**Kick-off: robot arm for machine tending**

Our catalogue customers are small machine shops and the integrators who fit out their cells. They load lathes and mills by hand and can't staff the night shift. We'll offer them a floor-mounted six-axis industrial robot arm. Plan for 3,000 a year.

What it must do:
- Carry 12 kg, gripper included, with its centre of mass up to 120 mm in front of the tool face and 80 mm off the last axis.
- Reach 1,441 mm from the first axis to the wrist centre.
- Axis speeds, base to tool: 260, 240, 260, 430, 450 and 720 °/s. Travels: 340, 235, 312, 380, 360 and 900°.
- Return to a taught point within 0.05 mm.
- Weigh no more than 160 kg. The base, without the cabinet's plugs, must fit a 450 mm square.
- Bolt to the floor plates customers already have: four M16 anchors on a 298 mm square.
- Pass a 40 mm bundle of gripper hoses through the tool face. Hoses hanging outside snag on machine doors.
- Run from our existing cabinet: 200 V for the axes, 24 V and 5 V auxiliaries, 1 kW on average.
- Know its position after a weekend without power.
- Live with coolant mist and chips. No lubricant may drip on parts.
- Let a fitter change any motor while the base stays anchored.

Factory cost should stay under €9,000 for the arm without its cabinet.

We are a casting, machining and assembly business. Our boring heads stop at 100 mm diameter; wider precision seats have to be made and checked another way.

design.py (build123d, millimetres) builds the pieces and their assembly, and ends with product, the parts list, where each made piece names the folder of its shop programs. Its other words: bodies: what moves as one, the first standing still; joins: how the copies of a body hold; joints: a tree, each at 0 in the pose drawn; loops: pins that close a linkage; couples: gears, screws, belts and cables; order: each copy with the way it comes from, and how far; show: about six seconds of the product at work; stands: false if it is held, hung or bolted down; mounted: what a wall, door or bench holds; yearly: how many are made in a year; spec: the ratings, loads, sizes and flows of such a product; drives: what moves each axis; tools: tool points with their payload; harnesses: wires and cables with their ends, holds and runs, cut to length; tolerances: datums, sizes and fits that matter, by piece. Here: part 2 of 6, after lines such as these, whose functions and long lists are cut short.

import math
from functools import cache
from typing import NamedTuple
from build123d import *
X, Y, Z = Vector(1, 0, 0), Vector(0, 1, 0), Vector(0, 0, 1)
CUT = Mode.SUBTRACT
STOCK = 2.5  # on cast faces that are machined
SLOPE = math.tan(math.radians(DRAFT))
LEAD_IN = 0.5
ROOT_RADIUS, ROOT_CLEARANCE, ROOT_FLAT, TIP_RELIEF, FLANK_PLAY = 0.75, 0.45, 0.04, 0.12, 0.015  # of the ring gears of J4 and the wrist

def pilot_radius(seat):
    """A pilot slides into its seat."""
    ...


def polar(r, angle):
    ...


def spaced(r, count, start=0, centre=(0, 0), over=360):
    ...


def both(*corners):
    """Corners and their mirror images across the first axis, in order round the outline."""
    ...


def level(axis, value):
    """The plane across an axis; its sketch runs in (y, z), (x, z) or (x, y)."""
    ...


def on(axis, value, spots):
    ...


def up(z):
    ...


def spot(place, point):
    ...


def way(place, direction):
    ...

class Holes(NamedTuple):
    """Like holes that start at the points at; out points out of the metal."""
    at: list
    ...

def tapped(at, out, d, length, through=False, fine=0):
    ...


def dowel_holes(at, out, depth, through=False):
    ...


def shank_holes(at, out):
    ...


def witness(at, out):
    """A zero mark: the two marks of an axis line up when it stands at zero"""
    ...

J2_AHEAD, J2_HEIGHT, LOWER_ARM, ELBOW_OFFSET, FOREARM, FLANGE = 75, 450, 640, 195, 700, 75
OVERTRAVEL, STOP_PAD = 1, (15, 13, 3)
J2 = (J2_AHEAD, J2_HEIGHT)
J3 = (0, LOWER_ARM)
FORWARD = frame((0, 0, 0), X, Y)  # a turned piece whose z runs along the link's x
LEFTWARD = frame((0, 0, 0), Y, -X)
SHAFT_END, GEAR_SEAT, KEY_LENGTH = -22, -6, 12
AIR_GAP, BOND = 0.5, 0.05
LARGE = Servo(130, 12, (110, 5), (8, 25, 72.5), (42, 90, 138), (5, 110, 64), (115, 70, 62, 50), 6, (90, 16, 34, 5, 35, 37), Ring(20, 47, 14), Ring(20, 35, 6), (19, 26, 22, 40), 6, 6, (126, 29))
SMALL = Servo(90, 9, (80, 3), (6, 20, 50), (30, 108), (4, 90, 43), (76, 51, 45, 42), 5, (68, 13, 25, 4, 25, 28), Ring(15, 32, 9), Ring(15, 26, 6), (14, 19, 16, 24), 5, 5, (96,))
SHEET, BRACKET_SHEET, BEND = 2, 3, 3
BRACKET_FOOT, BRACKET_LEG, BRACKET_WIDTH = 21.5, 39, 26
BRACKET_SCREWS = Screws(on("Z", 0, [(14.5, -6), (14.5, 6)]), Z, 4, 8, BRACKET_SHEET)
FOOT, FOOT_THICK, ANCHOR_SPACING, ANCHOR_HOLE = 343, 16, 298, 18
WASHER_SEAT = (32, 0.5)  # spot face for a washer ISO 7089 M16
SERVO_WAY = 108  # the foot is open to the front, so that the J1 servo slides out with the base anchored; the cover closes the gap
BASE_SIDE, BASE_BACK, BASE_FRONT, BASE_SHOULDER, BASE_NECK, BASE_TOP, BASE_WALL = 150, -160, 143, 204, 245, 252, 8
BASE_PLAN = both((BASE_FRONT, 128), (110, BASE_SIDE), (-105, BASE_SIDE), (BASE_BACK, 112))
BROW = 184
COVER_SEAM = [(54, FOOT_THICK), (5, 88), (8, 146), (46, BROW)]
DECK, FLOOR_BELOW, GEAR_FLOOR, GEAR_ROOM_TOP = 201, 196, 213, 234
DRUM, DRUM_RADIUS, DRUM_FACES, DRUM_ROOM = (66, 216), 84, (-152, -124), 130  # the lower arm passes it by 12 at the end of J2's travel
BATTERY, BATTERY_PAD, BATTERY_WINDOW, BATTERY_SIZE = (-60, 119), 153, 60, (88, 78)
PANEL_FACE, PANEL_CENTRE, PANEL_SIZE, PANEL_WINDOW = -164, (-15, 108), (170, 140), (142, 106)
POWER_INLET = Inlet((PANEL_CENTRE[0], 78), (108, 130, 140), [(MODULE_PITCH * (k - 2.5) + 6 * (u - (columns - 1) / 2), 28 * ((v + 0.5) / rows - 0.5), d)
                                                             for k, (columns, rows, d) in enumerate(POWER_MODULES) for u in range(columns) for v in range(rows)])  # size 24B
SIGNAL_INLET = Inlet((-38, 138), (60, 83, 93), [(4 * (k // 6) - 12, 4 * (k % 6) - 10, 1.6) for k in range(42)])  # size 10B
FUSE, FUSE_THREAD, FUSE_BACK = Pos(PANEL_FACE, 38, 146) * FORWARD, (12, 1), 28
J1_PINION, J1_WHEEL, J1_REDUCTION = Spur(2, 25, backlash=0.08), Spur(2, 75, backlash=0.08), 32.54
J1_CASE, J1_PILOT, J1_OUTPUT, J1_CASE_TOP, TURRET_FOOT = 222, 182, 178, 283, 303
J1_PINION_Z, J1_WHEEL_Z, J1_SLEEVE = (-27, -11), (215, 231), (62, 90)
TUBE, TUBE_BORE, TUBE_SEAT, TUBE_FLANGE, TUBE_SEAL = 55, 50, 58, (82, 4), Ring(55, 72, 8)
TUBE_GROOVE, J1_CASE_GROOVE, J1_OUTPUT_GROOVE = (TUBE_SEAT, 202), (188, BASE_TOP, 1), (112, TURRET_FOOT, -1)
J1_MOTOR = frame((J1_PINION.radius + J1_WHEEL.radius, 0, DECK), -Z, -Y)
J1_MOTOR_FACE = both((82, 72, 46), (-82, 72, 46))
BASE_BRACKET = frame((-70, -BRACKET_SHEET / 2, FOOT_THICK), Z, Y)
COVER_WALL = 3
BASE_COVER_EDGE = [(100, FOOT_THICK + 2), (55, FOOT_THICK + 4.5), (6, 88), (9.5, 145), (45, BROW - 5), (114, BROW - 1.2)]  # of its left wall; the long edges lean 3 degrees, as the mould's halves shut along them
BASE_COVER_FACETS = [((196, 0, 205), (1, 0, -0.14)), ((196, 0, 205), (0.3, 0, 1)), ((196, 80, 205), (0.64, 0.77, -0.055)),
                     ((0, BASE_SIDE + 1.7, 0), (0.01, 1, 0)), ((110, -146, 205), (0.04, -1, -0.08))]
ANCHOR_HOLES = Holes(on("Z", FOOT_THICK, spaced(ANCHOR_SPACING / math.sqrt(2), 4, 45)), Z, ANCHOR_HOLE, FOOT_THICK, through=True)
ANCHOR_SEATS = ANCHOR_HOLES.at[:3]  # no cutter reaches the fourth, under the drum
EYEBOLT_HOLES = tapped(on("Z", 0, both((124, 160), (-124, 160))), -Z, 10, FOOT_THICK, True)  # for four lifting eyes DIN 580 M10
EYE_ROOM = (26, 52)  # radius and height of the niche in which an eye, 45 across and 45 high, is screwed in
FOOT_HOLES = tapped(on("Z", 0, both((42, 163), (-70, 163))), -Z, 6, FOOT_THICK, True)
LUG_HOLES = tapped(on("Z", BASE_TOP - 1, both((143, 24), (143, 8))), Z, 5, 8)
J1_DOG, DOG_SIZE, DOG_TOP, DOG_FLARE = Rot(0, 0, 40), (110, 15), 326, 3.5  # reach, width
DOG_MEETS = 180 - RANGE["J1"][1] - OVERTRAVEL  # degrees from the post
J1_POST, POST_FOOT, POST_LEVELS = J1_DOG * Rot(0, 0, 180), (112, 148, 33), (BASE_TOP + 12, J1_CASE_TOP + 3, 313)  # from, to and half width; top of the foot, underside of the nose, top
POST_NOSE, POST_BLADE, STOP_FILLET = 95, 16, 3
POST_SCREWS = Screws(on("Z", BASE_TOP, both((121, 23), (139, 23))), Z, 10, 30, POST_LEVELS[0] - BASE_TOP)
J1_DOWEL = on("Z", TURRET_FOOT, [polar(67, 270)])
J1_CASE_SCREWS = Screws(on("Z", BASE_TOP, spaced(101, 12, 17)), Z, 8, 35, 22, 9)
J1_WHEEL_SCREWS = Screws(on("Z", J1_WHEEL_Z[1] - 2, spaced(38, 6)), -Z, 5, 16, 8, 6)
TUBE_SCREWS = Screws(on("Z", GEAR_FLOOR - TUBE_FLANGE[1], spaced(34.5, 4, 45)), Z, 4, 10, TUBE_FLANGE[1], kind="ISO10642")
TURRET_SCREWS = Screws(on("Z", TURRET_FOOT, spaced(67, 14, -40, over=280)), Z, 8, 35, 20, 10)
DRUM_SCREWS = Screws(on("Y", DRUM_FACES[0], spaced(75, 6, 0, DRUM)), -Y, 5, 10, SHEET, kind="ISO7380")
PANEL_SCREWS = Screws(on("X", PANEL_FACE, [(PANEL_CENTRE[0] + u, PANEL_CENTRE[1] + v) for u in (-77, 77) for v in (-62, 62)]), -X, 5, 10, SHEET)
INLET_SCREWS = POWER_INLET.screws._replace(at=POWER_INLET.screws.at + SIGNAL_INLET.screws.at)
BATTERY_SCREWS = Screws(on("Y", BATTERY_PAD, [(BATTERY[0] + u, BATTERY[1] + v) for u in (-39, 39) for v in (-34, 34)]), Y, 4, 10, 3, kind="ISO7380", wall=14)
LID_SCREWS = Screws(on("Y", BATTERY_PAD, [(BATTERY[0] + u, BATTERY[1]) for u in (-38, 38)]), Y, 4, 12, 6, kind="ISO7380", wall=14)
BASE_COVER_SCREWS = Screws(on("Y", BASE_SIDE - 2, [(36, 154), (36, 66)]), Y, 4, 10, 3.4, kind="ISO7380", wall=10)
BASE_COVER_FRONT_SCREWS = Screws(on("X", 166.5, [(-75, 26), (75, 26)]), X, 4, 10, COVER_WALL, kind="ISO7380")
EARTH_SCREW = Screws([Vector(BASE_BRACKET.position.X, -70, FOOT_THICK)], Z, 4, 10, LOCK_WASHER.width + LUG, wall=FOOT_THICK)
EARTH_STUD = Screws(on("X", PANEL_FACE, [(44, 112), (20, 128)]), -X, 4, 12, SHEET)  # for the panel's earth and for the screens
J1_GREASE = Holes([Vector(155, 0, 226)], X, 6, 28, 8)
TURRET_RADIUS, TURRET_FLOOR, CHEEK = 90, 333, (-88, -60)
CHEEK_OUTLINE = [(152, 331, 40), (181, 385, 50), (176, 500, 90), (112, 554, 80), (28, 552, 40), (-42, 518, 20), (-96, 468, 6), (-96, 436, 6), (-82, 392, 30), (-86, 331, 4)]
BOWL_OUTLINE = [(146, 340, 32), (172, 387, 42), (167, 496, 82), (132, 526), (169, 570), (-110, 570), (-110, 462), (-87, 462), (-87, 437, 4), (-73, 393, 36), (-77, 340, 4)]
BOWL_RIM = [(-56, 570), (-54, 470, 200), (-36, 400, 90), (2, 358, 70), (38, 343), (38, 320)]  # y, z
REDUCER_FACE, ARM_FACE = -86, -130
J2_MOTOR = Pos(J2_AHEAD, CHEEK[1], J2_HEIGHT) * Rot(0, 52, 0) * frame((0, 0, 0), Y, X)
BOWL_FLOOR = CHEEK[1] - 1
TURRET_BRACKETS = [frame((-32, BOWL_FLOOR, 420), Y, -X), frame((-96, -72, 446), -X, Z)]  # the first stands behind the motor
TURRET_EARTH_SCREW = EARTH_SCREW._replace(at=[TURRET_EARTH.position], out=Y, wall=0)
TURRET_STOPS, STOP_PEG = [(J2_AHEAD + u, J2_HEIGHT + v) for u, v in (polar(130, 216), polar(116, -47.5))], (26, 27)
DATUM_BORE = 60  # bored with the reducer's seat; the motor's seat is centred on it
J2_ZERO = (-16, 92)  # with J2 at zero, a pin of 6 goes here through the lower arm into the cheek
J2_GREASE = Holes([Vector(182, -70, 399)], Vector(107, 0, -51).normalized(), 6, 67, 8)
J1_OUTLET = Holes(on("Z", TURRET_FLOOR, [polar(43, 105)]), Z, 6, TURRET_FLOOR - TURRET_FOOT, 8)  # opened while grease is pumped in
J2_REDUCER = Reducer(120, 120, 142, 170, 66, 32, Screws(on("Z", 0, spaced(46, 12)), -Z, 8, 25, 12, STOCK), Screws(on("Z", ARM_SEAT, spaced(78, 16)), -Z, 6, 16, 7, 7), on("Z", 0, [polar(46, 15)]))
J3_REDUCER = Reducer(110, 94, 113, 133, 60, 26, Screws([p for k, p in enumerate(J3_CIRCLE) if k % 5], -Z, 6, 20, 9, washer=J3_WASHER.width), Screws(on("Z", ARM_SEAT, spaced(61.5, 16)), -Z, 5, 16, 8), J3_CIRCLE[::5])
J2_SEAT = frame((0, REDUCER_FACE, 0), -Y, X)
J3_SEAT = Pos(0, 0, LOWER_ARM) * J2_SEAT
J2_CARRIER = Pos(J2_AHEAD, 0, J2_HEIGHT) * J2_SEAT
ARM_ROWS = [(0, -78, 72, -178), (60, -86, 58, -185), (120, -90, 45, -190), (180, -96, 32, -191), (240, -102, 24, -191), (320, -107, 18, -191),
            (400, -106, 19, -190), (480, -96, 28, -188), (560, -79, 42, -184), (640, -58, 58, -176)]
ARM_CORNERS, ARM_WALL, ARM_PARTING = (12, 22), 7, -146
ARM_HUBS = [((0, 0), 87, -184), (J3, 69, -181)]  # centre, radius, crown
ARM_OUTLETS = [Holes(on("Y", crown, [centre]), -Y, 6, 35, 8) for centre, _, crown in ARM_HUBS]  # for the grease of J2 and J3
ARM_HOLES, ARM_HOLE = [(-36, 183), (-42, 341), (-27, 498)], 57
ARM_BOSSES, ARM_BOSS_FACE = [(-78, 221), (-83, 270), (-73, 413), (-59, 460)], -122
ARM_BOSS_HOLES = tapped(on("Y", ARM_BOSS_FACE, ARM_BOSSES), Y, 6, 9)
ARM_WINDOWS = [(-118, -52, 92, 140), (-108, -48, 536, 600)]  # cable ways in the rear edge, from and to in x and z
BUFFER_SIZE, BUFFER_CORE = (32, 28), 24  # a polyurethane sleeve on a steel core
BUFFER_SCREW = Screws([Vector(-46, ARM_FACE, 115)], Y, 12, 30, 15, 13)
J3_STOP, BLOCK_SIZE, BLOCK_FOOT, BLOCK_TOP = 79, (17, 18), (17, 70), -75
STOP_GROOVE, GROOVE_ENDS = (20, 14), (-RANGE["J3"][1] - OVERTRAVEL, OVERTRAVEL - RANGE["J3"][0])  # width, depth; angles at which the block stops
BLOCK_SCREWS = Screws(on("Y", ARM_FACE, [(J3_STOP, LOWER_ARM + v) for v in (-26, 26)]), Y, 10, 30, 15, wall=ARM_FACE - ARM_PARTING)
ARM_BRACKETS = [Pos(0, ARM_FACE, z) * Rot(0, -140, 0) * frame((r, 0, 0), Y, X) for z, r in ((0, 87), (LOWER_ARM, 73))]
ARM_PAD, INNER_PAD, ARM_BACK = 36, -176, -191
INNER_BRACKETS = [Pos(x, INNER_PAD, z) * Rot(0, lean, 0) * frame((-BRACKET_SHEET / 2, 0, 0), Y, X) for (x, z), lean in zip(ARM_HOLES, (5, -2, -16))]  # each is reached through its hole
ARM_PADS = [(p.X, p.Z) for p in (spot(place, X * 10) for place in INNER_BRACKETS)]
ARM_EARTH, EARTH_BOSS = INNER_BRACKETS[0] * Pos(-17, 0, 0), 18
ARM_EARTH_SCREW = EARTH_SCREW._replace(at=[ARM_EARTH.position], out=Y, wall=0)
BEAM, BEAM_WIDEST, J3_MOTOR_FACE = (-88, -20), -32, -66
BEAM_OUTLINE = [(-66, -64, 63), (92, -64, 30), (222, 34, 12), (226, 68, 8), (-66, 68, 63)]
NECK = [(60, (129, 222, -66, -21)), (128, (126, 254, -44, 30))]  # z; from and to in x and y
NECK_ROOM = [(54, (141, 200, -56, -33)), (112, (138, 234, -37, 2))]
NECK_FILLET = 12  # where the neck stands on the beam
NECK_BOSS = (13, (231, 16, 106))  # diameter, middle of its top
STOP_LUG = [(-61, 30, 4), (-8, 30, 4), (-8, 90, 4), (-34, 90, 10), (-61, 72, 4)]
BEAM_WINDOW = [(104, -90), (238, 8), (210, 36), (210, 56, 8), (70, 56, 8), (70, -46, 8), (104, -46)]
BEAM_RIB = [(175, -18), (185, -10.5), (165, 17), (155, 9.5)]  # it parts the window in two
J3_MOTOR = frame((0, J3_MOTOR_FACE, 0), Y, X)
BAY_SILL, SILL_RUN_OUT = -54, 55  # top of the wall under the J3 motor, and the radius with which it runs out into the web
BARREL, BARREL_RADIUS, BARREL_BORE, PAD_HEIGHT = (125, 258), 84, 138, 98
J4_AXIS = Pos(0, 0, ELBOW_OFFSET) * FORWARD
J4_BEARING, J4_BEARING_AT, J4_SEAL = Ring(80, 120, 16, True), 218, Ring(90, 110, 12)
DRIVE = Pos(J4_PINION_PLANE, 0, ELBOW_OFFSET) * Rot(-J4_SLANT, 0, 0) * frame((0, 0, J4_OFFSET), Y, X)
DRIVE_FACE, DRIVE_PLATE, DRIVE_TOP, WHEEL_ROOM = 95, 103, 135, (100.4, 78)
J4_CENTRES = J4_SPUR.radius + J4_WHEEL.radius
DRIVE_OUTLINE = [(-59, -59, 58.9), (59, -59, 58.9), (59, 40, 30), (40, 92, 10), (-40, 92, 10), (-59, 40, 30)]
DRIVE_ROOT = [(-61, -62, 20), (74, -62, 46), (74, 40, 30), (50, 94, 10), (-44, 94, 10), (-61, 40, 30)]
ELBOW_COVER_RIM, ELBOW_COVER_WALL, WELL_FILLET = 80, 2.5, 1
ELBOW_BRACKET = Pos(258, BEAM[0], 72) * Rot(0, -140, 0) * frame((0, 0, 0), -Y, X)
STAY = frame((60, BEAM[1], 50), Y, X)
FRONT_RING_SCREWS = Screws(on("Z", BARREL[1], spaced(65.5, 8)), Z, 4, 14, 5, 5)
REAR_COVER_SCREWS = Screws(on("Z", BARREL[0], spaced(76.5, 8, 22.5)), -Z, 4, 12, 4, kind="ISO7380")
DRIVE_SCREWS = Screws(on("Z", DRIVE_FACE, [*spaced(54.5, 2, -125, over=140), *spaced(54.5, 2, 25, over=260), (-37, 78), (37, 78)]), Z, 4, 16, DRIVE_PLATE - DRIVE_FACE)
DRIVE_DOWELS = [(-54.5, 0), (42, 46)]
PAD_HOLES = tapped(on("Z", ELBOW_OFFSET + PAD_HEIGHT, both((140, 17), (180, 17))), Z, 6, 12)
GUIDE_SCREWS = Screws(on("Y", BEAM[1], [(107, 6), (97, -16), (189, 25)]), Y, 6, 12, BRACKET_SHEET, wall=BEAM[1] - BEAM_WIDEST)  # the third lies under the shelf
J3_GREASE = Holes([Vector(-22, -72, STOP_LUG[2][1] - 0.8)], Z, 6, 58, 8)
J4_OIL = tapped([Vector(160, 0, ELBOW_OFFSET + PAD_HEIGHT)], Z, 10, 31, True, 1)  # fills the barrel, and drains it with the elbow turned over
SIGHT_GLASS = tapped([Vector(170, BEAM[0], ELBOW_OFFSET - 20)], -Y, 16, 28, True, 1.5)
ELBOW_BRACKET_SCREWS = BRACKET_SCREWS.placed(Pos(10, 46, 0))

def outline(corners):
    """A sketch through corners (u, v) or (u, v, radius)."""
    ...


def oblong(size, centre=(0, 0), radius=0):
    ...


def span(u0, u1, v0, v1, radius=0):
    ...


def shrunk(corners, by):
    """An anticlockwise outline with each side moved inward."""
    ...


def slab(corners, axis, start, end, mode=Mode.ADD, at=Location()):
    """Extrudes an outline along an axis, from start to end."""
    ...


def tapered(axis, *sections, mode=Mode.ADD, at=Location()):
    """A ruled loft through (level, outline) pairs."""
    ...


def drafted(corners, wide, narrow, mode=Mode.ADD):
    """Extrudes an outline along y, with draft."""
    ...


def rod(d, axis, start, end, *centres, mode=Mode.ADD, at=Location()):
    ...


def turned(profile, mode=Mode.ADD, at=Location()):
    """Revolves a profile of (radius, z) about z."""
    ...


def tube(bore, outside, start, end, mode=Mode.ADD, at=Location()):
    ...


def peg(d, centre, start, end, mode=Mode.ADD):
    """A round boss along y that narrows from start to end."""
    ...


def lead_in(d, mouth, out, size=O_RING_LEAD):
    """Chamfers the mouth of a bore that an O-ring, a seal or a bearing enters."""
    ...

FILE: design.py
def drill(*groups, above=0.5):
    """Cuts groups of holes; a blind one ends in the drill's point."""
    for h in groups:
        r, core = h.d / 2, h.drilled / 2
        mouth = [(h.head[0] / 2, above), (h.head[0] / 2, -h.head[1]), (r, -h.head[1])] if h.head else [(h.sink / 2, above), (h.sink / 2, 0), (r, r - h.sink / 2)] if h.sink else [(r, above)]
        full = h.thread or h.depth - 0.5 * h.reamed
        end = [(r, -h.depth), (0, -h.depth)] if h.through else [*([(r, -full), (core, -full)] if core < r else []), (core, -h.depth), (0, -h.depth - 0.364 * core)]
        tool = Solid.revolve(Plane.XZ.location * outline([(0, above), *mouth, *end]), 360, Axis.Z)
        add([Plane(p, z_dir=h.out).location * tool for p in h.at], mode=CUT)


def spur_teeth(gear, start, end, mode=Mode.ADD):
    """Extrudes an involute wheel with a tooth on +x."""
    base, root = gear.base, gear.root
    radii = [max(root, base) + (gear.tip - max(root, base)) * (k / 4) ** 1.5 for k in range(5)]
    half = [gear.half(r) for r in radii]
    edges, step = [], 360 / gear.teeth
    for middle in (k * step for k in range(gear.teeth)):
        for side in (-1, 1):
            edges.append(Edge.make_spline([Vector(polar(r, middle + side * h)) for r, h in zip(radii, half)]))
            if base > root:
                edges.append(Edge.make_line(polar(root, middle + side * half[0]), polar(base, middle + side * half[0])))
        edges.append(Edge.make_three_point_arc(*(polar(gear.tip, middle + a) for a in (-half[-1], 0, half[-1]))))
        edges.append(Edge.make_three_point_arc(*(polar(root, middle + a) for a in (half[0], step / 2, step - half[0]))))
    extrude(Pos(0, 0, start) * Face(Wire(edges)), end - start, Z, mode=mode)


def crown_teeth(gear):
    """Cuts the tooth gaps into a ring's face; a gap is lofted through level sections."""
    sections, working = [], gear.depth - ROOT_CLEARANCE
    for h in (ROOT_FLAT - gear.depth, -working, -0.8 * working, -0.3 * working, 0.4 * gear.top, gear.top + 0.1):
        left, right = (gear.curve(angles, h) for angles in zip(*(gear.flanks(r, h) for r in gear.radii)))
        sections.append(Wire([Edge.make_spline(left), Edge.make_line(left[-1], right[-1]), Edge.make_spline(right[::-1]), Edge.make_line(right[0], left[0])]))
    gap = Solid.make_loft(sections, True)
    add([Rot(0, 0, 360 * k / gear.teeth) * gap for k in range(gear.teeth)], mode=CUT)


def pinion_teeth(gear):
    """The toothed end of a hypoid pinion, with a tooth on +x at its start."""
    rod(2 * gear.tip, "Z", gear.start, gear.end)
    lead, over = gear.lead, gear.tip + 0.1
    section = Face(Wire.make_polygon([(r, 0, (gear.pitch + side * gear.gap(r)) / 2) for r, side in ((gear.root, -1), (over, -1), (over, 1), (gear.root, 1))]))
    gap = Solid.sweep(section, Wire([Edge.make_helix(lead, lead, gear.radius, lefthand=gear.left)]), is_frenet=True)
    for k in range(-gear.teeth, math.ceil((gear.end - gear.start) / gear.pitch)):
        add(Pos(0, 0, gear.start + k * gear.pitch) * gap, mode=CUT)


def relief(d, start, end, radius):
    """Cuts a tool's run-out with rounded corners into a shaft."""
    revolve(Plane.XZ.location * outline([(d / 2, start, radius), (d, start), (d, end), (d / 2, end, radius)]), Axis.Z, mode=CUT)


def keyway_reach(bore, key):
    """From the axis to the floor of a hub's keyway, DIN 6885."""
    return bore / 2 + {2: 1, 4: 1.8, 5: 2.3, 6: 2.8}[key]


def keyseat_floor(shaft, key):
    return shaft / 2 - {2: 1.2, 4: 2.5, 5: 3, 6: 3.5}[key]


def key_outline(key, length, middle):
    return oblong((key, length), (0, middle), key / 2)


def keyway(bore, key, start, end):
    slab(span(0, keyway_reach(bore, key), -key / 2, key / 2), "Z", start, end, CUT)


def between(rows, at):
    """The row at a place along the first column, on smooth curves that never overshoot the given rows."""
    rates = [[(v - u) / (b[0] - a[0]) for u, v in zip(a, b)] for a, b in zip(rows, rows[1:])]
    slopes = [rates[0], *([2 * p * q / (p + q) if p * q > 0 else 0 for p, q in zip(a, b)] for a, b in zip(rates, rates[1:])), rates[-1]]
    k = max(i for i in range(len(rows) - 1) if rows[i][0] <= at)
    h = rows[k + 1][0] - rows[k][0]
    t = (at - rows[k][0]) / h
    return [(1 + 2 * t) * (1 - t) ** 2 * a + t * (1 - t) ** 2 * h * p + t * t * (3 - 2 * t) * b + t * t * (t - 1) * h * q for a, b, p, q in zip(rows[k], rows[k + 1], slopes[k], slopes[k + 1])]


def flowing(rows, section, start, end, count):
    """A smooth solid through even sections."""
    return Solid.make_loft([section(*between(rows, start + (end - start) * k / count)) for k in range(count + 1)])


def faceted(facets, inset, box, radius):
    """What lies behind all facets (point, normal), inset by a wall, with its creases rounded."""
    with BuildPart() as block:
        add(Solid.make_box(*(Vector(box[1]) - Vector(box[0])), Plane(box[0])))
        for point, normal in facets:
            split(bisect_by=Plane(point, z_dir=normal).offset(-inset), keep=Keep.BOTTOM)
        fillet([e for e in block.edges() if all(abs(v - limit) > 1e-4 for corner in box for v, limit in zip(e.center(), corner))], radius)
    return block.part


# ---------------------------------------------------------------- base

def base_plan(z, inset):
    grow = (BASE_SHOULDER - z) * SLOPE - inset
    return [(x + grow * math.copysign(1, x), y + grow * math.copysign(1, y), 8) for x, y in BASE_PLAN]


def base_body(inset, bottom):
    """The box, and the shoulders that run from it to the round neck."""
    plan, neck = base_plan(BASE_SHOULDER, inset), J1_CASE / 2 + 6 - inset
    shoulder = (level("Z", BASE_SHOULDER - inset / 2).location * outline(plan)).outer_wire()
    round_top = Wire([Edge.make_three_point_arc(*(Vector((e @ t).X, (e @ t).Y).normalized() * neck + Z * (BASE_NECK - inset / 2) for t in (0, 0.5, 1))) for e in shoulder.order_edges()])
    with BuildPart() as body:
        tapered("Z", (bottom, base_plan(bottom, inset)), (BASE_SHOULDER - inset / 2, plan))
        add(Solid.make_loft([shoulder, round_top], True))
    return body.part


def eye_niches(grow):
    """Cuts the room round each lifting eye; its roof slopes outward."""
    r, top = EYE_ROOM[0] + grow, FOOT_THICK + EYE_ROOM[1] + grow / 2
    for p in EYEBOLT_HOLES.at:
        turned([(0, 0), (r, 0), (r, top), (0, top + r / 2)], CUT, Pos(p))


@cache
def base_casting():
    half, motor = FOOT / 2, J1_MOTOR.position.X
    side = [(half, 163), (163, half), (75, half), (68, 165), (58, 165), (54, half), (30, half), (24, 165), (-50, 165), (-56, half), (-84, half), (-88, 165), (-100, 165), (-106, half), (-163, half), (-half, 163)]
    with BuildPart() as room:
        add(base_body(BASE_WALL, 0))
        eye_niches(BASE_WALL)
        slab([*COVER_SEAM, (200, BROW), (200, 0), (COVER_SEAM[0][0], 0)], "Y", -110, 200)
        slab(span(106, 200, 0, BROW), "Y", -200, 0)
        slab(span(100, 200, -78, 78), "Z", BROW, DECK - STOCK)
        rod(J1_PILOT + 18, "Z", FLOOR_BELOW, BASE_TOP, mode=CUT)
        rod(J1_CASE + 2, "Z", GEAR_ROOM_TOP - 4, BASE_TOP, mode=CUT)
        slab(span(32, 162, -62, 62, 8), "Z", DECK - STOCK, BASE_TOP, CUT)
    with BuildPart() as base:
        add(base_body(0, FOOT_THICK - 2))
        tapered("Z", (BASE_SHOULDER - 2, span(90, BASE_FRONT - 0.5, -122, 122, 3)), (222, span(80, 140, -80, 80, 3)))
        add(room.part, mode=CUT)
        eye_niches(0)
        foot = both((168, 112), (half, 118), *side, (-half, 118), (-165, 112))
        tapered("Z", (-STOCK, foot), (FOOT_THICK, shrunk(foot, (FOOT_THICK + STOCK) * SLOPE)))
        slab(both((148, 36), (158, 44, 5), (158, 60, 5), (138, 70), (138, 112, 20), (-136, 112, 20)), "Z", -STOCK, FOOT_THICK, CUT)
        slab(span(140, 180, -SERVO_WAY / 2, SERVO_WAY / 2), "Z", -STOCK, FOOT_THICK, CUT)
        # Bridge across the foot for the harness
        slab(oblong((30, 230), (BASE_BRACKET.position.X, 0)), "Z", -STOCK, FOOT_THICK)
        rod(J1_CASE + 4, "Z", BASE_NECK - 6, BASE_TOP + STOCK)
        # Motor deck and the lug over the pinion
        tapered("Z", *((z, span(120, x, -62, 62, 8)) for z, x in ((DECK - STOCK, 162), (210, 162), (214, 151))))
        tapered("Z", (205, span(90, 156, -38, 38, 5)), (BASE_TOP - 1, span(90, 154, -35, 35, 5)))
        # Boss for the stop post
        tapered("Z", *((z, span(96, POST_FOOT[1] + grow, -POST_FOOT[2] - grow, POST_FOOT[2] + grow, 5)) for z, grow in ((218, 2), (BASE_TOP + STOCK, 1))), at=J1_POST)
        # Drum on the right side, with the hand hole behind its cover
        turned([(0, DRUM_FACES[0] - STOCK), (DRUM_RADIUS, DRUM_FACES[0] - STOCK), (DRUM_RADIUS, DRUM_FACES[1], 4), (50, DRUM_FACES[1] + 10), (0, DRUM_FACES[1] + 10)], at=Pos(DRUM[0], 0, DRUM[1]) * LEFTWARD)
        rod(DRUM_ROOM, "Y", DRUM_FACES[0] - 5, DRUM_FACES[1] - 6, DRUM, mode=CUT)
        slab(span(30, 100, 160, 188, 12), "Y", -140, -105, CUT)
        # Pads and windows for the battery holder and the connector panel
        slab(oblong((BATTERY_SIZE[0] + 6, BATTERY_SIZE[1] + 6), BATTERY, 6), "Y", BATTERY_PAD - BATTERY_SCREWS.wall, BATTERY_PAD + STOCK)
        slab(oblong((BATTERY_WINDOW + 3,) * 2, BATTERY, 5), "Y", 130, 170, CUT)
        slab(oblong(PANEL_SIZE, PANEL_CENTRE, 8), "X", PANEL_FACE - STOCK, PANEL_FACE + 16)
        slab(oblong(PANEL_WINDOW, PANEL_CENTRE, 8), "X", -180, -140, CUT)
        # Ledge and posts that carry the cover
        slab([(44, FOOT_THICK), (-3, 86), (0, 150), (38, BROW + 4), (64, BROW + 4), (44, 140, 8), (22, 130, 8), (22, 92, 8), (44, 78, 8), (68, FOOT_THICK)], "Y", BASE_SIDE - 12, BASE_SIDE - 2)
        for p in BASE_COVER_FRONT_SCREWS.at:
            slab([(p.Y - 8, FOOT_THICK), (p.Y + 8, FOOT_THICK), (p.Y + 7, p.Z + 7, 5), (p.Y - 7, p.Z + 7, 5)], "X", p.X - 15, p.X)
        # Gear room
        rod(J1_PILOT - 2 * STOCK, "Z", GEAR_ROOM_TOP + STOCK, BASE_TOP + 5, mode=CUT)
        rod(2 * J1_WHEEL.tip + 10, "Z", GEAR_FLOOR, BASE_TOP, mode=CUT)
        rod(2 * J1_PINION.tip + 6, "Z", FLOOR_BELOW - 5, GEAR_ROOM_TOP - 3, (motor, 0), mode=CUT)
        rod(TUBE_SEAT - 2 * STOCK, "Z", FLOOR_BELOW - 5, GEAR_FLOOR, mode=CUT)
    return base.part


BASE_HOLES = {"top": [J1_CASE_SCREWS.tapped, POST_SCREWS.placed(J1_POST).tapped], "floor": [TUBE_SCREWS.tapped], "deck": [LARGE.mounting.placed(J1_MOTOR).tapped], "lug": [LUG_HOLES],
              "foot": [*(tapped([p - Z * FOOT_THICK for p in s.at], -Z, s.d, FOOT_THICK, True) for s in (BRACKET_SCREWS.placed(BASE_BRACKET), EARTH_SCREW)), EYEBOLT_HOLES, FOOT_HOLES],
              "left": [BATTERY_SCREWS.tapped, LID_SCREWS.tapped, BASE_COVER_SCREWS.tapped], "right": [DRUM_SCREWS.tapped], "back": [PANEL_SCREWS.tapped], "front": [BASE_COVER_FRONT_SCREWS.tapped, J1_GREASE]}


def make_base():
    with BuildPart() as base:
        add(base_casting())
        slab(oblong((400, 400)), "Z", -5, 0, CUT)
        rod(J1_CASE + 8, "Z", BASE_TOP, BASE_TOP + 5, mode=CUT)
        slab(span(90, 160, -40, 40), "Z", BASE_TOP, BASE_TOP + 5, CUT, J1_POST)
        rod(WASHER_SEAT[0], "Z", FOOT_THICK - WASHER_SEAT[1], FOOT_THICK + 1, *((p.X, p.Y) for p in ANCHOR_SEATS), mode=CUT)
        rod(J1_PILOT, "Z", GEAR_ROOM_TOP, BASE_TOP, mode=CUT)
        rod(TUBE_FLANGE[0] + 0.4, "Z", GEAR_FLOOR - TUBE_FLANGE[1], GEAR_FLOOR, mode=CUT)
        rod(TUBE_SEAT, "Z", FLOOR_BELOW - 5, GEAR_FLOOR, mode=CUT)
        lead_in(TUBE_SEAT, Z * (GEAR_FLOOR - TUBE_FLANGE[1]), Z)
        slab(J1_MOTOR_FACE, "Z", 0, DECK - BROW, CUT, J1_MOTOR)
        rod(LARGE.pilot[0], "Z", -LARGE.pilot[1] - 0.5, 0, mode=CUT, at=J1_MOTOR)
        rod(2 * DRUM_RADIUS + 4, "Y", DRUM_FACES[0] - 5, DRUM_FACES[0], DRUM, mode=CUT)
        slab(oblong((110, 100), BATTERY), "Y", BATTERY_PAD, BATTERY_PAD + 5, CUT)
        slab(oblong((180, 150), PANEL_CENTRE), "X", PANEL_FACE - 5, PANEL_FACE, CUT)
        drill(ANCHOR_HOLES, *sum(BASE_HOLES.values(), []))
    return base.part


@cache
def base_cover_form():
    """The cover's outside, with the seats of its two front screws."""
    with BuildPart() as form:
        add(faceted(BASE_COVER_FACETS, 0, ((6, -200, -10), (250, 200, 300)), 5))
        for p in BASE_COVER_FRONT_SCREWS.at:
            turned([(0, 0), (5, 0), (6, 10), (0, 10)], CUT, Pos(p + X * COVER_WALL) * FORWARD)
    return form.part


def make_base_cover(pierced=True):
    with BuildPart() as room:
        add(faceted(BASE_COVER_FACETS, COVER_WALL, ((0, -200, -5), (250, 200, 300)), 2))
        for p in BASE_COVER_FRONT_SCREWS.at:
            turned([(0, 0), (7.5, 0), (8.5, 10), (0, 10)], CUT, Pos(p) * FORWARD)
    with BuildPart() as cover:
        add(base_cover_form())
        add(room.part, mode=CUT)
        seam = [*BASE_COVER_EDGE, (BASE_FRONT + 2, BROW - 1), (BASE_FRONT + 2, 310), (0, 310), (0, -15), (260, -15)]
        slab([*seam, (260, 3), (150, 1), (150, FOOT_THICK + 1)], "Y", 1 - SERVO_WAY / 2, SERVO_WAY / 2 - 1, CUT)
        for side in (-1, 1):
            slab([*seam, (260, FOOT_THICK + 1)], "Y", side * (SERVO_WAY / 2 - 1), side * 200, CUT)
        slab([(0, 0), (108, 0), (108, -200), (0, -200)], "Z", -5, 310, CUT)
        slab([(0, 120), (110, 134), (144, 172), (DRUM[0] + DRUM_RADIUS + 2, 204), (DRUM[0] + DRUM_RADIUS + 2, 310), (0, 310)], "Y", -200, -116, CUT)
        slab(both((158, 40), (100, 43)), "Z", 200, 310, CUT)
        drill(BASE_COVER_FRONT_SCREWS.clear, *[BASE_COVER_SCREWS.clear] * pierced)
    return cover.part


POST_WEDGE = math.tan(math.radians(DOG_MEETS))
POST_APEX = (DOG_SIZE[1] / 2 + STOP_PAD[2]) / math.sin(math.radians(DOG_MEETS))  # the nose's sides lie square to the dog's blow
POST_PLAN = both((POST_FOOT[1], POST_BLADE / 2), (POST_APEX + POST_BLADE / 2 / POST_WEDGE, POST_BLADE / 2, 20), (POST_NOSE, (POST_NOSE - POST_APEX) * POST_WEDGE))
POST_MARK = witness((POST_NOSE + 4, 0, POST_LEVELS[2]), Z)


def make_stop_post():
    with BuildPart() as post:
        slab(span(POST_NOSE - 10, POST_FOOT[1] + 10, -POST_FOOT[2], POST_FOOT[2]), "Z", BASE_TOP, POST_LEVELS[0])
        slab(POST_PLAN, "Z", POST_LEVELS[0], POST_LEVELS[2])
        fillet(post.faces().filter_by(Axis.Z).sort_by(Axis.Z)[1].inner_wires()[0].edges(), STOP_FILLET)
        slab(span(80, POST_FOOT[0], -40, 40), "Z", BASE_TOP, POST_LEVELS[1], CUT)
        slab(span(POST_FOOT[1], 170, -40, 40), "Z", BASE_TOP, POST_LEVELS[1], CUT)
        drill(POST_SCREWS.clear, POST_MARK)
    return post.part


def make_stop_pad():
    with BuildPart() as pad:
        slab(oblong(STOP_PAD), "Z", 0, STOP_PAD[2])
    return pad.part


def make_drum_cover():
    with BuildPart() as cover:
        rod(2 * DRUM_RADIUS - 2, "Y", DRUM_FACES[0] - SHEET, DRUM_FACES[0], DRUM)
        drill(DRUM_SCREWS.clear)
    return cover.part


def make_connector_panel():
    with BuildPart() as panel:
        slab(oblong(PANEL_SIZE, PANEL_CENTRE, 8), "X", PANEL_FACE - SHEET, PANEL_FACE)
        for inlet in (POWER_INLET, SIGNAL_INLET):
            slab(oblong(inlet.size(0), inlet.centre, 2), "X", PANEL_FACE - SHEET, PANEL_FACE, CUT)
        rod(FUSE_THREAD[0] + 0.3, "Z", -SHEET, 0, mode=CUT, at=FUSE)
        drill(PANEL_SCREWS.clear, INLET_SCREWS.clear, EARTH_STUD.clear)
    return panel.part


LID_FACE, LID_HEIGHT, LID_WALL = BATTERY_PAD + 3, 8, 2.5
CELL_SPOTS = [(BATTERY[0] + u, BATTERY[1] + v) for u in (-14, 14) for v in (-14, 14)]
STRIP = 0.5


def lid_outline(inset):
    w, h = BATTERY_SIZE[0] / 2 - inset, BATTERY_SIZE[1] / 2 - inset
    quarter = [(w - 12, 5), (w, 17), (w, h - 16), (w - 16, h)]
    return [(BATTERY[0] + u, BATTERY[1] + v, 2) for u, v in both(*quarter, *((-u, v) for u, v in quarter[::-1]))]


@cache
def battery_cover_form():
    with BuildPart() as form:
        tapered("Y", (LID_FACE, lid_outline(0)), (LID_FACE + LID_HEIGHT, lid_outline(0.25)))
        slab(oblong((BATTERY_SIZE[0] - 1, 34), BATTERY), "Y", LID_FACE, LID_FACE + 3)
    return form.part


def make_battery_cover():
    with BuildPart() as cover:
        add(battery_cover_form())
        tapered("Y", (LID_FACE, lid_outline(LID_WALL)), (LID_FACE + LID_HEIGHT - LID_WALL, lid_outline(LID_WALL + 0.4)), mode=CUT)
        drill(LID_SCREWS.clear)
    return cover.part


def make_contact_strip():
    with BuildPart() as strip:
        slab(oblong((40, 10), radius=3), "Z", 0, STRIP)
    return strip.part


def angle_section(foot, leg):
    """A bent strip: the foot lies on z = 0 along +x, the leg's back on x = 0."""
    return [(0, 0, BEND + BRACKET_SHEET), (foot, 0), (foot, BRACKET_SHEET), (BRACKET_SHEET, BRACKET_SHEET, BEND), (BRACKET_SHEET, leg), (0, leg)]


# ---------------------------------------------------------------- J1 drive

CABLE_TUBE = [(TUBE_BORE / 2, DECK - 3, 1), (pilot_radius(TUBE_SEAT), DECK - 3, LEAD_IN), (pilot_radius(TUBE_SEAT), GEAR_FLOOR - TUBE_FLANGE[1]), (TUBE_FLANGE[0] / 2, GEAR_FLOOR - TUBE_FLANGE[1], LEAD_IN),
              (TUBE_FLANGE[0] / 2, GEAR_FLOOR), (TUBE / 2, GEAR_FLOOR), (TUBE / 2, TURRET_FOOT + 16, 1), (TUBE_BORE / 2, TURRET_FOOT + 16, 1)]
J1_PINION_BLANK = [(LARGE.shaft[0] / 2, SHAFT_END - 0.5), (13, SHAFT_END - 0.5), (13, J1_PINION_Z[0]), (J1_PINION.tip, J1_PINION_Z[0]), (J1_PINION.tip, J1_PINION_Z[1]), (17, J1_PINION_Z[1]), (17, GEAR_SEAT, LEAD_IN), (LARGE.shaft[0] / 2, GEAR_SEAT)]
J1_WHEEL_BLANK = [(J1_SLEEVE[0] / 2, J1_WHEEL_Z[0], LEAD_IN), (J1_WHEEL.tip, J1_WHEEL_Z[0]), (J1_WHEEL.tip, J1_WHEEL_Z[1]), (J1_SLEEVE[1] / 2, J1_WHEEL_Z[1], LEAD_IN),
                  (J1_SLEEVE[1] / 2, J1_WHEEL_Z[1] - 2), (J1_SLEEVE[0] / 2, J1_WHEEL_Z[1] - 2)]


def cut_spur(gear, start, end):
    """Replaces a blank's rim by teeth."""
    tube(2 * gear.root - 0.1 * gear.module, 2 * gear.tip + 2, start, end, CUT)
    with BuildPart(mode=Mode.PRIVATE) as rim:
        spur_teeth(gear, start, end)
        rod(2 * gear.root - 0.3 * gear.module, "Z", start, end, mode=CUT)
    add(rim.part)


def make_cable_tube():
    with BuildPart() as piece:
        turned(CABLE_TUBE)
        groove_pilot(*TUBE_GROOVE)
        drill(TUBE_SCREWS.clear)
    return piece.part


def make_j1_pinion():
    with BuildPart() as pinion:
        turned(J1_PINION_BLANK)
        cut_spur(J1_PINION, *J1_PINION_Z)
        keyway(LARGE.shaft[0], LARGE.key, SHAFT_END - 0.5, GEAR_SEAT)
    return pinion.part


def make_j1_centre_gear():
    with BuildPart() as wheel:
        turned(J1_WHEEL_BLANK)
        drill(J1_WHEEL_SCREWS.clear)
        cut_spur(J1_WHEEL, *J1_WHEEL_Z)
    return wheel.part


# ---------------------------------------------------------------- turret

TURRET_HOLES = {"top": [TURRET_SCREWS.clear, J1_OUTLET], "back": [BRACKET_SCREWS.placed(TURRET_BRACKETS[1]).tapped],
                "cheek": [J2_REDUCER.carrier_screws.placed(J2_CARRIER).clear], "bowl": [LARGE.mounting.placed(J2_MOTOR).tapped, BRACKET_SCREWS.placed(TURRET_BRACKETS[0]).tapped, TURRET_EARTH_SCREW.tapped], "front": [J2_GREASE],
                "seat": [shank_holes([spot(J2_CARRIER, p) for p in J2_REDUCER.dowels], -Y), Holes(on("Y", CHEEK[0], [Vector(J2) + Vector(J2_ZERO)]), -Y, 6, 8)], "foot": [shank_holes(J1_DOWEL, -Z)],
                "rim": [tapped(on("Z", 354, [(-117, -22), (-117, 16)]), Z, 6, 9), witness(spot(J1_POST, (TURRET_RADIUS, 0, POST_LEVELS[2] + 3)), way(J1_POST, X))]}
TURRET_PILOT = (100, 3)


def turret_shell(inset, start, end):
    """The cheek's outline, drawn out with draft."""
    with BuildPart() as shell:
        tapered("Y", *((y, shrunk(CHEEK_OUTLINE, inset + (y - TURRET_BRACKETS[1].position.Y + 12) * SLOPE)) for y in (start, end)))
    return shell.part


@cache
def turret_casting():
    with BuildPart() as bowl:
        add(turret_shell(0, CHEEK[0], 60))
        fillet(bowl.faces().sort_by(Axis.Y)[0].edges(), 3)
        slab(BOWL_OUTLINE, "Y", BOWL_FLOOR, 70, CUT)
        slab([*BOWL_RIM, (80, 320), (80, 570)], "X", -120, 200, CUT)
    with BuildPart() as turret:
        turned([(0, TURRET_FOOT - STOCK), (TURRET_RADIUS, TURRET_FOOT - STOCK), (TURRET_RADIUS, 324), (TURRET_RADIUS - 8, TURRET_FLOOR), (0, TURRET_FLOOR)])
        tapered("Z", (POST_LEVELS[2] + 2, span(0, 84, -62, 30, 30)), *((z, span(-20, 130, -84, 36, 24)) for z in (330, 337)))
        add(bowl.part)
        slab([(-76, -56, 34), (76, -56, 34), (76, 76, 74), (-76, 76, 74)], "Z", TURRET_FLOOR, 345, CUT)
        # Motor pad, stop dog of J1, stop pegs of J2, and the lug at the back
        slab(oblong((LARGE.square + 6,) * 2, radius=16), "Z", -3, STOCK, at=J2_MOTOR)
        for centre in TURRET_STOPS:
            peg(STOP_PEG[0], centre, CHEEK[0] + 3, CHEEK[0] - STOP_PEG[1])
        slab(both((DOG_SIZE[0], DOG_SIZE[1] / 2, 1), (TURRET_RADIUS + DOG_FLARE, DOG_SIZE[1] / 2, 3), (TURRET_RADIUS - 6, DOG_SIZE[1])), "Z", TURRET_FOOT - STOCK, DOG_TOP, at=J1_DOG)
        slab([(-78, 314), (-98, 318, 4), (-100, 336, 4), (-124, 338, 3), (-124, 354, 3), (-78, 354)], "Y", -40, 34)
        slab(span(-110, -86, -31, 25, 8), "Z", 343, 360, CUT)
        rod(16, "Z", -14, 0, at=Plane(J2_GREASE.at[0], z_dir=J2_GREASE.out).location)
        rod(TUBE + 5, "Z", TURRET_FOOT - 5, 345, mode=CUT)
        rod(56, "Y", CHEEK[0] - 5, CHEEK[1] + 5, J2, mode=CUT)
        rod(LARGE.pilot[0] - 3.4, "Y", REDUCER_FACE + J2_REDUCER.carrier_screws.grip + STOCK, CHEEK[1] + 5, J2, mode=CUT)
    return turret.part

def make_turret():
    with BuildPart() as turret:
        add(turret_casting())
        rod(2 * DOG_SIZE[0] + 10, "Z", TURRET_FOOT - 5, TURRET_FOOT, mode=CUT)
        rod(TURRET_PILOT[0], "Z", TURRET_FOOT, TURRET_FOOT + TURRET_PILOT[1] + 0.5, mode=CUT)
        rod(TUBE_SEAL.outside, "Z", TURRET_FOOT, TURRET_FOOT + 4 + TUBE_SEAL.width, mode=CUT)
        lead_in(TUBE_SEAL.outside, Z * (TURRET_FOOT + TURRET_PILOT[1] + 0.5), -Z, LEAD_IN)
        rod(DATUM_BORE, "Y", *CHEEK, J2, mode=CUT)
        slab(oblong((LARGE.square + 8,) * 2, radius=17), "Z", 0, STOCK + 1, CUT, J2_MOTOR)
        rod(LARGE.pilot[0], "Y", CHEEK[1] - LARGE.pilot[1] - 1, CHEEK[1], J2, mode=CUT)
        rod(J2_REDUCER.carrier, "Y", CHEEK[0] - 1, REDUCER_FACE, J2, mode=CUT)
        drill(*sum(TURRET_HOLES.values(), []))
    return turret.part


# ---------------------------------------------------------------- lower arm

ARM_DRILLING = [J2_REDUCER.case_screws.placed(J2_SEAT).tapped, J3_REDUCER.case_screws.placed(J3_SEAT).tapped, BRACKET_SCREWS.placed(ARM_BRACKETS[0]).tapped, BUFFER_SCREW.tapped, BLOCK_SCREWS.tapped, ARM_BOSS_HOLES]
EAR_HOLES = BRACKET_SCREWS._replace(wall=ARM_FACE - ARM_PARTING).placed(ARM_BRACKETS[1]).tapped
MIDDLE_PAD_HOLES = BRACKET_SCREWS._replace(wall=INNER_PAD - ARM_BACK).placed(INNER_BRACKETS[1]).tapped
END_PAD_HOLES = BRACKET_SCREWS.placed(*INNER_BRACKETS[::2]).tapped
ARM_SKIN = ARM_FACE - 1
ZERO_HOLE = Holes(on("Y", ARM_SKIN, [J2_ZERO]), Y, 6, ARM_SKIN - ARM_BACK, through=True)


def arm_section(wall):
    def section(z, rear, front, outer):
        near, far = (r - wall for r in ARM_CORNERS)
        rear, front, inner, outer = rear + wall, front - wall, ARM_SKIN - wall, outer + wall
        corners = [(rear + 0.5, inner, near), (rear, ARM_PARTING), (rear + 2, outer, far), (front - 2, outer, far), (front, ARM_PARTING), (front - 0.5, inner, near)]
        return (level("Z", z).location * outline(corners)).outer_wire()
    return section


@cache
def lower_arm_form():
    with BuildPart() as arm:
        add(flowing(ARM_ROWS, arm_section(0), 0, LOWER_ARM, 12))
        for (centre, r, crown), reducer in zip(ARM_HUBS, (J2_REDUCER, J3_REDUCER)):
            place = Pos(0, 0, centre[1]) * LEFTWARD
            dome = [(0, ARM_FACE + STOCK), (r - 0.6, ARM_FACE + STOCK), (r, ARM_PARTING - 0.2), (r - 7, crown + 16, 18), (r - 36, crown, 40), (0, crown)]
            revolve(place * Plane.XZ.location * outline(dome), Axis(place.position, Y))
        for centre in ARM_BOSSES:
            peg(16, centre, ARM_PARTING + 3, ARM_BOSS_FACE)
        peg(BUFFER_SIZE[0] + 2, (BUFFER_SCREW.at[0].X, BUFFER_SCREW.at[0].Z), ARM_PARTING, ARM_FACE + STOCK)
        # Pad for the stop block, the lug under J3 and ears for the cable brackets
        tapered("Y", *((y, span(50, J3_STOP + 10 - inset, LOWER_ARM - 37 + inset, LOWER_ARM + 37 - inset, 8)) for y, inset in ((ARM_PARTING, 0), (ARM_FACE + STOCK, 0.7))))
        lug = lambda grow: [(u, LOWER_ARM + v, 3) for u, v in (*spaced(76 - grow, 3, -104 - grow, over=57 + 3 * grow), *spaced(94 + grow, 3, -66 + grow, over=-57 - 3 * grow))]
        tapered("Y", (ARM_SKIN - 8, lug(2)), (-117, lug(0)))
        for place in ARM_BRACKETS:
            ear = lambda inset: span(-12, BRACKET_FOOT + 3 - inset, -15 + inset, 15 - inset, 5)
            tapered("Z", (ARM_PARTING - ARM_FACE, ear(0)), (0, ear(0.7)), at=place)
        for (centre, _, _), reducer in zip(ARM_HUBS, (J2_REDUCER, J3_REDUCER)):
            peg(reducer.case - 2 * STOCK - 2, centre, ARM_FACE + 5, ARM_PARTING, CUT)
    return arm.part


@cache
def lower_arm_core():
    """The room inside, with its three round holes and the two cable ways."""
    with BuildPart() as core:
        add(flowing(ARM_ROWS, arm_section(ARM_WALL), 100, 566, 20))
        for centre in ARM_PADS:
            peg(ARM_PAD, centre, ARM_BACK, INNER_PAD, CUT)
        peg(EARTH_BOSS, (ARM_EARTH.position.X, ARM_EARTH.position.Z), ARM_BACK, INNER_PAD, CUT)
        for centre in ARM_HOLES:
            peg(ARM_HOLE - 2, centre, ARM_PARTING, ARM_FACE + 24)
        for sides in ARM_WINDOWS:
            tapered("Y", *((y, shrunk(span(*sides, 6), by)) for y, by in ((-140, 5), (ARM_PARTING, 0), (-168, 0.5), (-175, 6))))
        peg(22, (BUFFER_SCREW.at[0].X, BUFFER_SCREW.at[0].Z), ARM_FACE, ARM_FACE - 27, CUT)
    return core.part


def make_lower_arm():
    with BuildPart() as arm:
        add(lower_arm_form())
        add(lower_arm_core(), mode=CUT)
        slab(span(-130, 110, -110, 140), "Y", ARM_FACE, ARM_FACE + 5, CUT)
        slab(span(-110, 100, LOWER_ARM - 40, 740), "Y", ARM_FACE, ARM_FACE + 5, CUT)
        rod(2 * ARM_HUBS[1][1] + 2, "Y", ARM_FACE, ARM_FACE + 20, J3, mode=CUT)
        for (centre, _, _), reducer in zip(ARM_HUBS, (J2_REDUCER, J3_REDUCER)):
            rod(reducer.case, "Y", REDUCER_FACE - reducer.length - 2, ARM_FACE, centre, mode=CUT)
            lead_in(reducer.case, (0, ARM_FACE, centre[1]), Y)
        drill(*ARM_DRILLING, EAR_HOLES, MIDDLE_PAD_HOLES, END_PAD_HOLES, ARM_EARTH_SCREW.tapped, ZERO_HOLE, *ARM_OUTLETS)
    return arm.part


STOP_BUFFER = [(6.25, 0), (BUFFER_SIZE[0] / 2, 0, LEAD_IN), (BUFFER_SIZE[0] / 2, 4), ((BUFFER_CORE - BOND) / 2, 4), ((BUFFER_CORE - BOND) / 2, BUFFER_SIZE[1], LEAD_IN), (9.5, BUFFER_SIZE[1], LEAD_IN), (9.5, BUFFER_SCREW.grip), (6.25, BUFFER_SCREW.grip)]
BUFFER_SLEEVE = (BUFFER_CORE, BUFFER_SIZE[0], STOP_BUFFER[2][1], BUFFER_SIZE[1])
BLOCK_MARK = witness((J3_STOP + BLOCK_SIZE[0] / 2, BEAM[0] - 4, LOWER_ARM), X)


def make_stop_buffer():
    with BuildPart() as buffer:
        turned(STOP_BUFFER)
    return buffer.part


def make_buffer_sleeve():
    with BuildPart() as sleeve:
        tube(*BUFFER_SLEEVE)
    return sleeve.part


BLOCK_PLAN = oblong(BLOCK_FOOT, (J3_STOP, LOWER_ARM), BLOCK_FOOT[0] / 2)


def make_stop_block():
    foot, column = ARM_FACE + BLOCK_SCREWS.grip, BLOCK_SIZE[1] / 2
    with BuildPart() as block:
        slab(both((BLOCK_TOP, column), (foot, column, STOP_FILLET), (foot, BLOCK_FOOT[1]), (ARM_FACE, BLOCK_FOOT[1])), "X", 0, 2 * J3_STOP, at=up(LOWER_ARM))
        slab(BLOCK_PLAN, "Y", ARM_FACE, BLOCK_TOP, Mode.INTERSECT)
        drill(BLOCK_SCREWS.clear, BLOCK_MARK)
    return block.part


# ---------------------------------------------------------------- elbow

ELBOW_HOLES = {"right": [J3_REDUCER.carrier_screws.placed(J2_SEAT).behind, ELBOW_BRACKET_SCREWS.placed(ELBOW_BRACKET).tapped, SIGHT_GLASS,
                         dowel_holes([spot(J2_SEAT, p) for p in J3_REDUCER.dowels], -Y, J3_REDUCER.carrier_screws.grip, True), witness((J3_STOP + 15, BEAM[0], 0), -Y)],
               "bay": [SMALL.mounting.placed(J3_MOTOR).tapped], "left": [GUIDE_SCREWS.tapped, BRACKET_SCREWS.placed(STAY).tapped], "back": [REAR_COVER_SCREWS.placed(J4_AXIS).tapped], "front": [FRONT_RING_SCREWS.placed(J4_AXIS).tapped],
               "top": [PAD_HOLES, J4_OIL], "beam": [J3_GREASE],
               "drive": [DRIVE_SCREWS.placed(DRIVE).tapped, Holes(on("Z", DRIVE_FACE, DRIVE_DOWELS), Z, 4, 7, reamed=True).seen_from(DRIVE.inverse())]}
J4_SHOULDER = (112, 211)  # bore and start of the shoulder behind the main bearing


def neck_section(x0, x1, y0, y1, radius):
    draft = 1.2 * (y1 - y0) * SLOPE
    return [(x0 + draft, y0, radius), (x1 - draft, y0, radius), (x1, y1, radius), (x0, y1, radius)]


@cache
def elbow_form():
    """The elbow without its cored rooms. It draws along y, but for the left side of the neck and the drive's boss, which draw along the drive."""
    with BuildPart() as beam:
        for y in BEAM:
            drafted(BEAM_OUTLINE, BEAM_WIDEST, y)
        fillet([e for face in beam.faces().filter_by(Axis.Y) for e in face.edges()], 4)
        tapered("Z", *((z, neck_section(*sides, 12)) for z, sides in NECK))
        fillet(beam.edges(Select.NEW), NECK_FILLET)
    with BuildPart() as pad:
        ridged = lambda x0, x1, half, r: both((x1, 0), (x1 - half / 25, half, r), (x0 + half / 40, half, r), (x0, 0))
        top = ELBOW_OFFSET + PAD_HEIGHT + STOCK
        tapered("Z", (ELBOW_OFFSET + 62, ridged(BARREL[0] + 1, 246, 44, 14)), (top + 1, ridged(BARREL[0] + 2, 189, 25.5, 6)))
        slab([(0, top), (50, top - 1), (50, top + 5), (-50, top + 5), (-50, top - 1)], "X", *BARREL, CUT)
    with BuildPart() as elbow:
        barrel = [(0, BARREL[0] - 2 * STOCK), (BARREL_RADIUS, BARREL[0] - 2), (BARREL_RADIUS, 214, 90), (71.1, BARREL[1] + 2), (0, BARREL[1] + 2 * STOCK)]
        revolve(J4_AXIS * Plane.XZ.location * outline(barrel), Axis(J4_AXIS.position, X))
        add([pad.part, beam.part])
        drafted(STOP_LUG, BEAM_WIDEST, BEAM[0])
        tapered("Z", (4, DRIVE_ROOT), (ELBOW_COVER_RIM - 2, [(1.007 * u, 1.007 * v, 1.007 * r) for u, v, r in DRIVE_OUTLINE]), (DRIVE_FACE + STOCK, DRIVE_OUTLINE), at=DRIVE)
        turned([(0, -8), (NECK_BOSS[0] / 2 + 2, -8), (NECK_BOSS[0] / 2, 0), (0, 0)], at=Plane(NECK_BOSS[1], z_dir=way(DRIVE, Z)).location)
        peg(30, (SIGHT_GLASS.at[0].X, SIGHT_GLASS.at[0].Z), -60, BEAM[0])
    return elbow.part


@cache
def elbow_rooms():
    """What the four cores leave free: in the barrel, in beam and neck, round the J3 motor, and for the spur stage."""
    with BuildPart() as barrel:
        bore, shoulder, seat = (d / 2 - STOCK for d in (BARREL_BORE, J4_SHOULDER[0], J4_BEARING.outside))
        turned([(0, BARREL[0] - 38), (bore, BARREL[0] - 34), (bore, 134), (bore + 3.5, 134), (bore + 3.5, J4_SHOULDER[1]), (shoulder, J4_SHOULDER[1]), (shoulder, J4_BEARING_AT + STOCK), (seat, J4_BEARING_AT + STOCK),
                (seat, BARREL[1] + 28), (0, BARREL[1] + 32)], at=J4_AXIS)
    with BuildPart() as beam:
        drafted(BEAM_WINDOW, BEAM_WIDEST, BEAM[0] + 13)
        drafted(span(0, J3_STOP + 22, -80, 80), BEAM[0], BEAM[0] + STOP_GROOVE[1] + 9, CUT)
        drafted(BEAM_RIB, BEAM[0], BEAM[1], CUT)
        tapered("Z", *((z, neck_section(*sides, 6)) for z, sides in NECK_ROOM))
    with BuildPart() as bay:
        drafted([(-80, -71), (-21, -71), (-21, BAY_SILL), (57, BAY_SILL, 8), (57, 59, 8), (-80, 59)], 0, J3_MOTOR_FACE - 1)
        slab([(-80, -58), (30, -58, SILL_RUN_OUT), (50, 0), (-80, 0)], "Z", -80, 0)
        slab([(-80, -58), (-20, -58, 20), (20, 0), (-80, 0)], "Z", 0, 100)
        drafted(oblong((SMALL.square + 4,) * 2, radius=10), J3_MOTOR_FACE - 3, J3_MOTOR_FACE + STOCK, CUT)
        peg(38, (0, 0), -50, BEAM[0] - 16)
    with BuildPart() as drive:
        for d, floor, centre in ((*WHEEL_ROOM, 0), (28, WHEEL_ROOM[1] - 3, J4_CENTRES), (28, 40, 0)):
            turned([(0, floor), (d / 2, floor), (d / 2 + (DRIVE_PLATE - floor) * SLOPE, DRIVE_PLATE), (0, DRIVE_PLATE)], at=DRIVE * Pos(0, centre))
    return barrel.part, beam.part, bay.part, drive.part


GROOVE_PATH = on("Y", BEAM[0], [polar(J3_STOP, a) for a in (GROOVE_ENDS[0], sum(GROOVE_ENDS) / 2, GROOVE_ENDS[1])])
LUG_CUTS = [Rot(0, -a, 0) * Pos(J3_STOP, 0, side * (BLOCK_SIZE[1] / 2 + STOP_PAD[2] - STOP_GROOVE[0] / 2)) for a, side in zip(GROOVE_ENDS, (-1, 1))]
LUG_CUT = (-9, 30)  # the groove's cutter runs this far inward and outward, and leaves the lug's faces flat
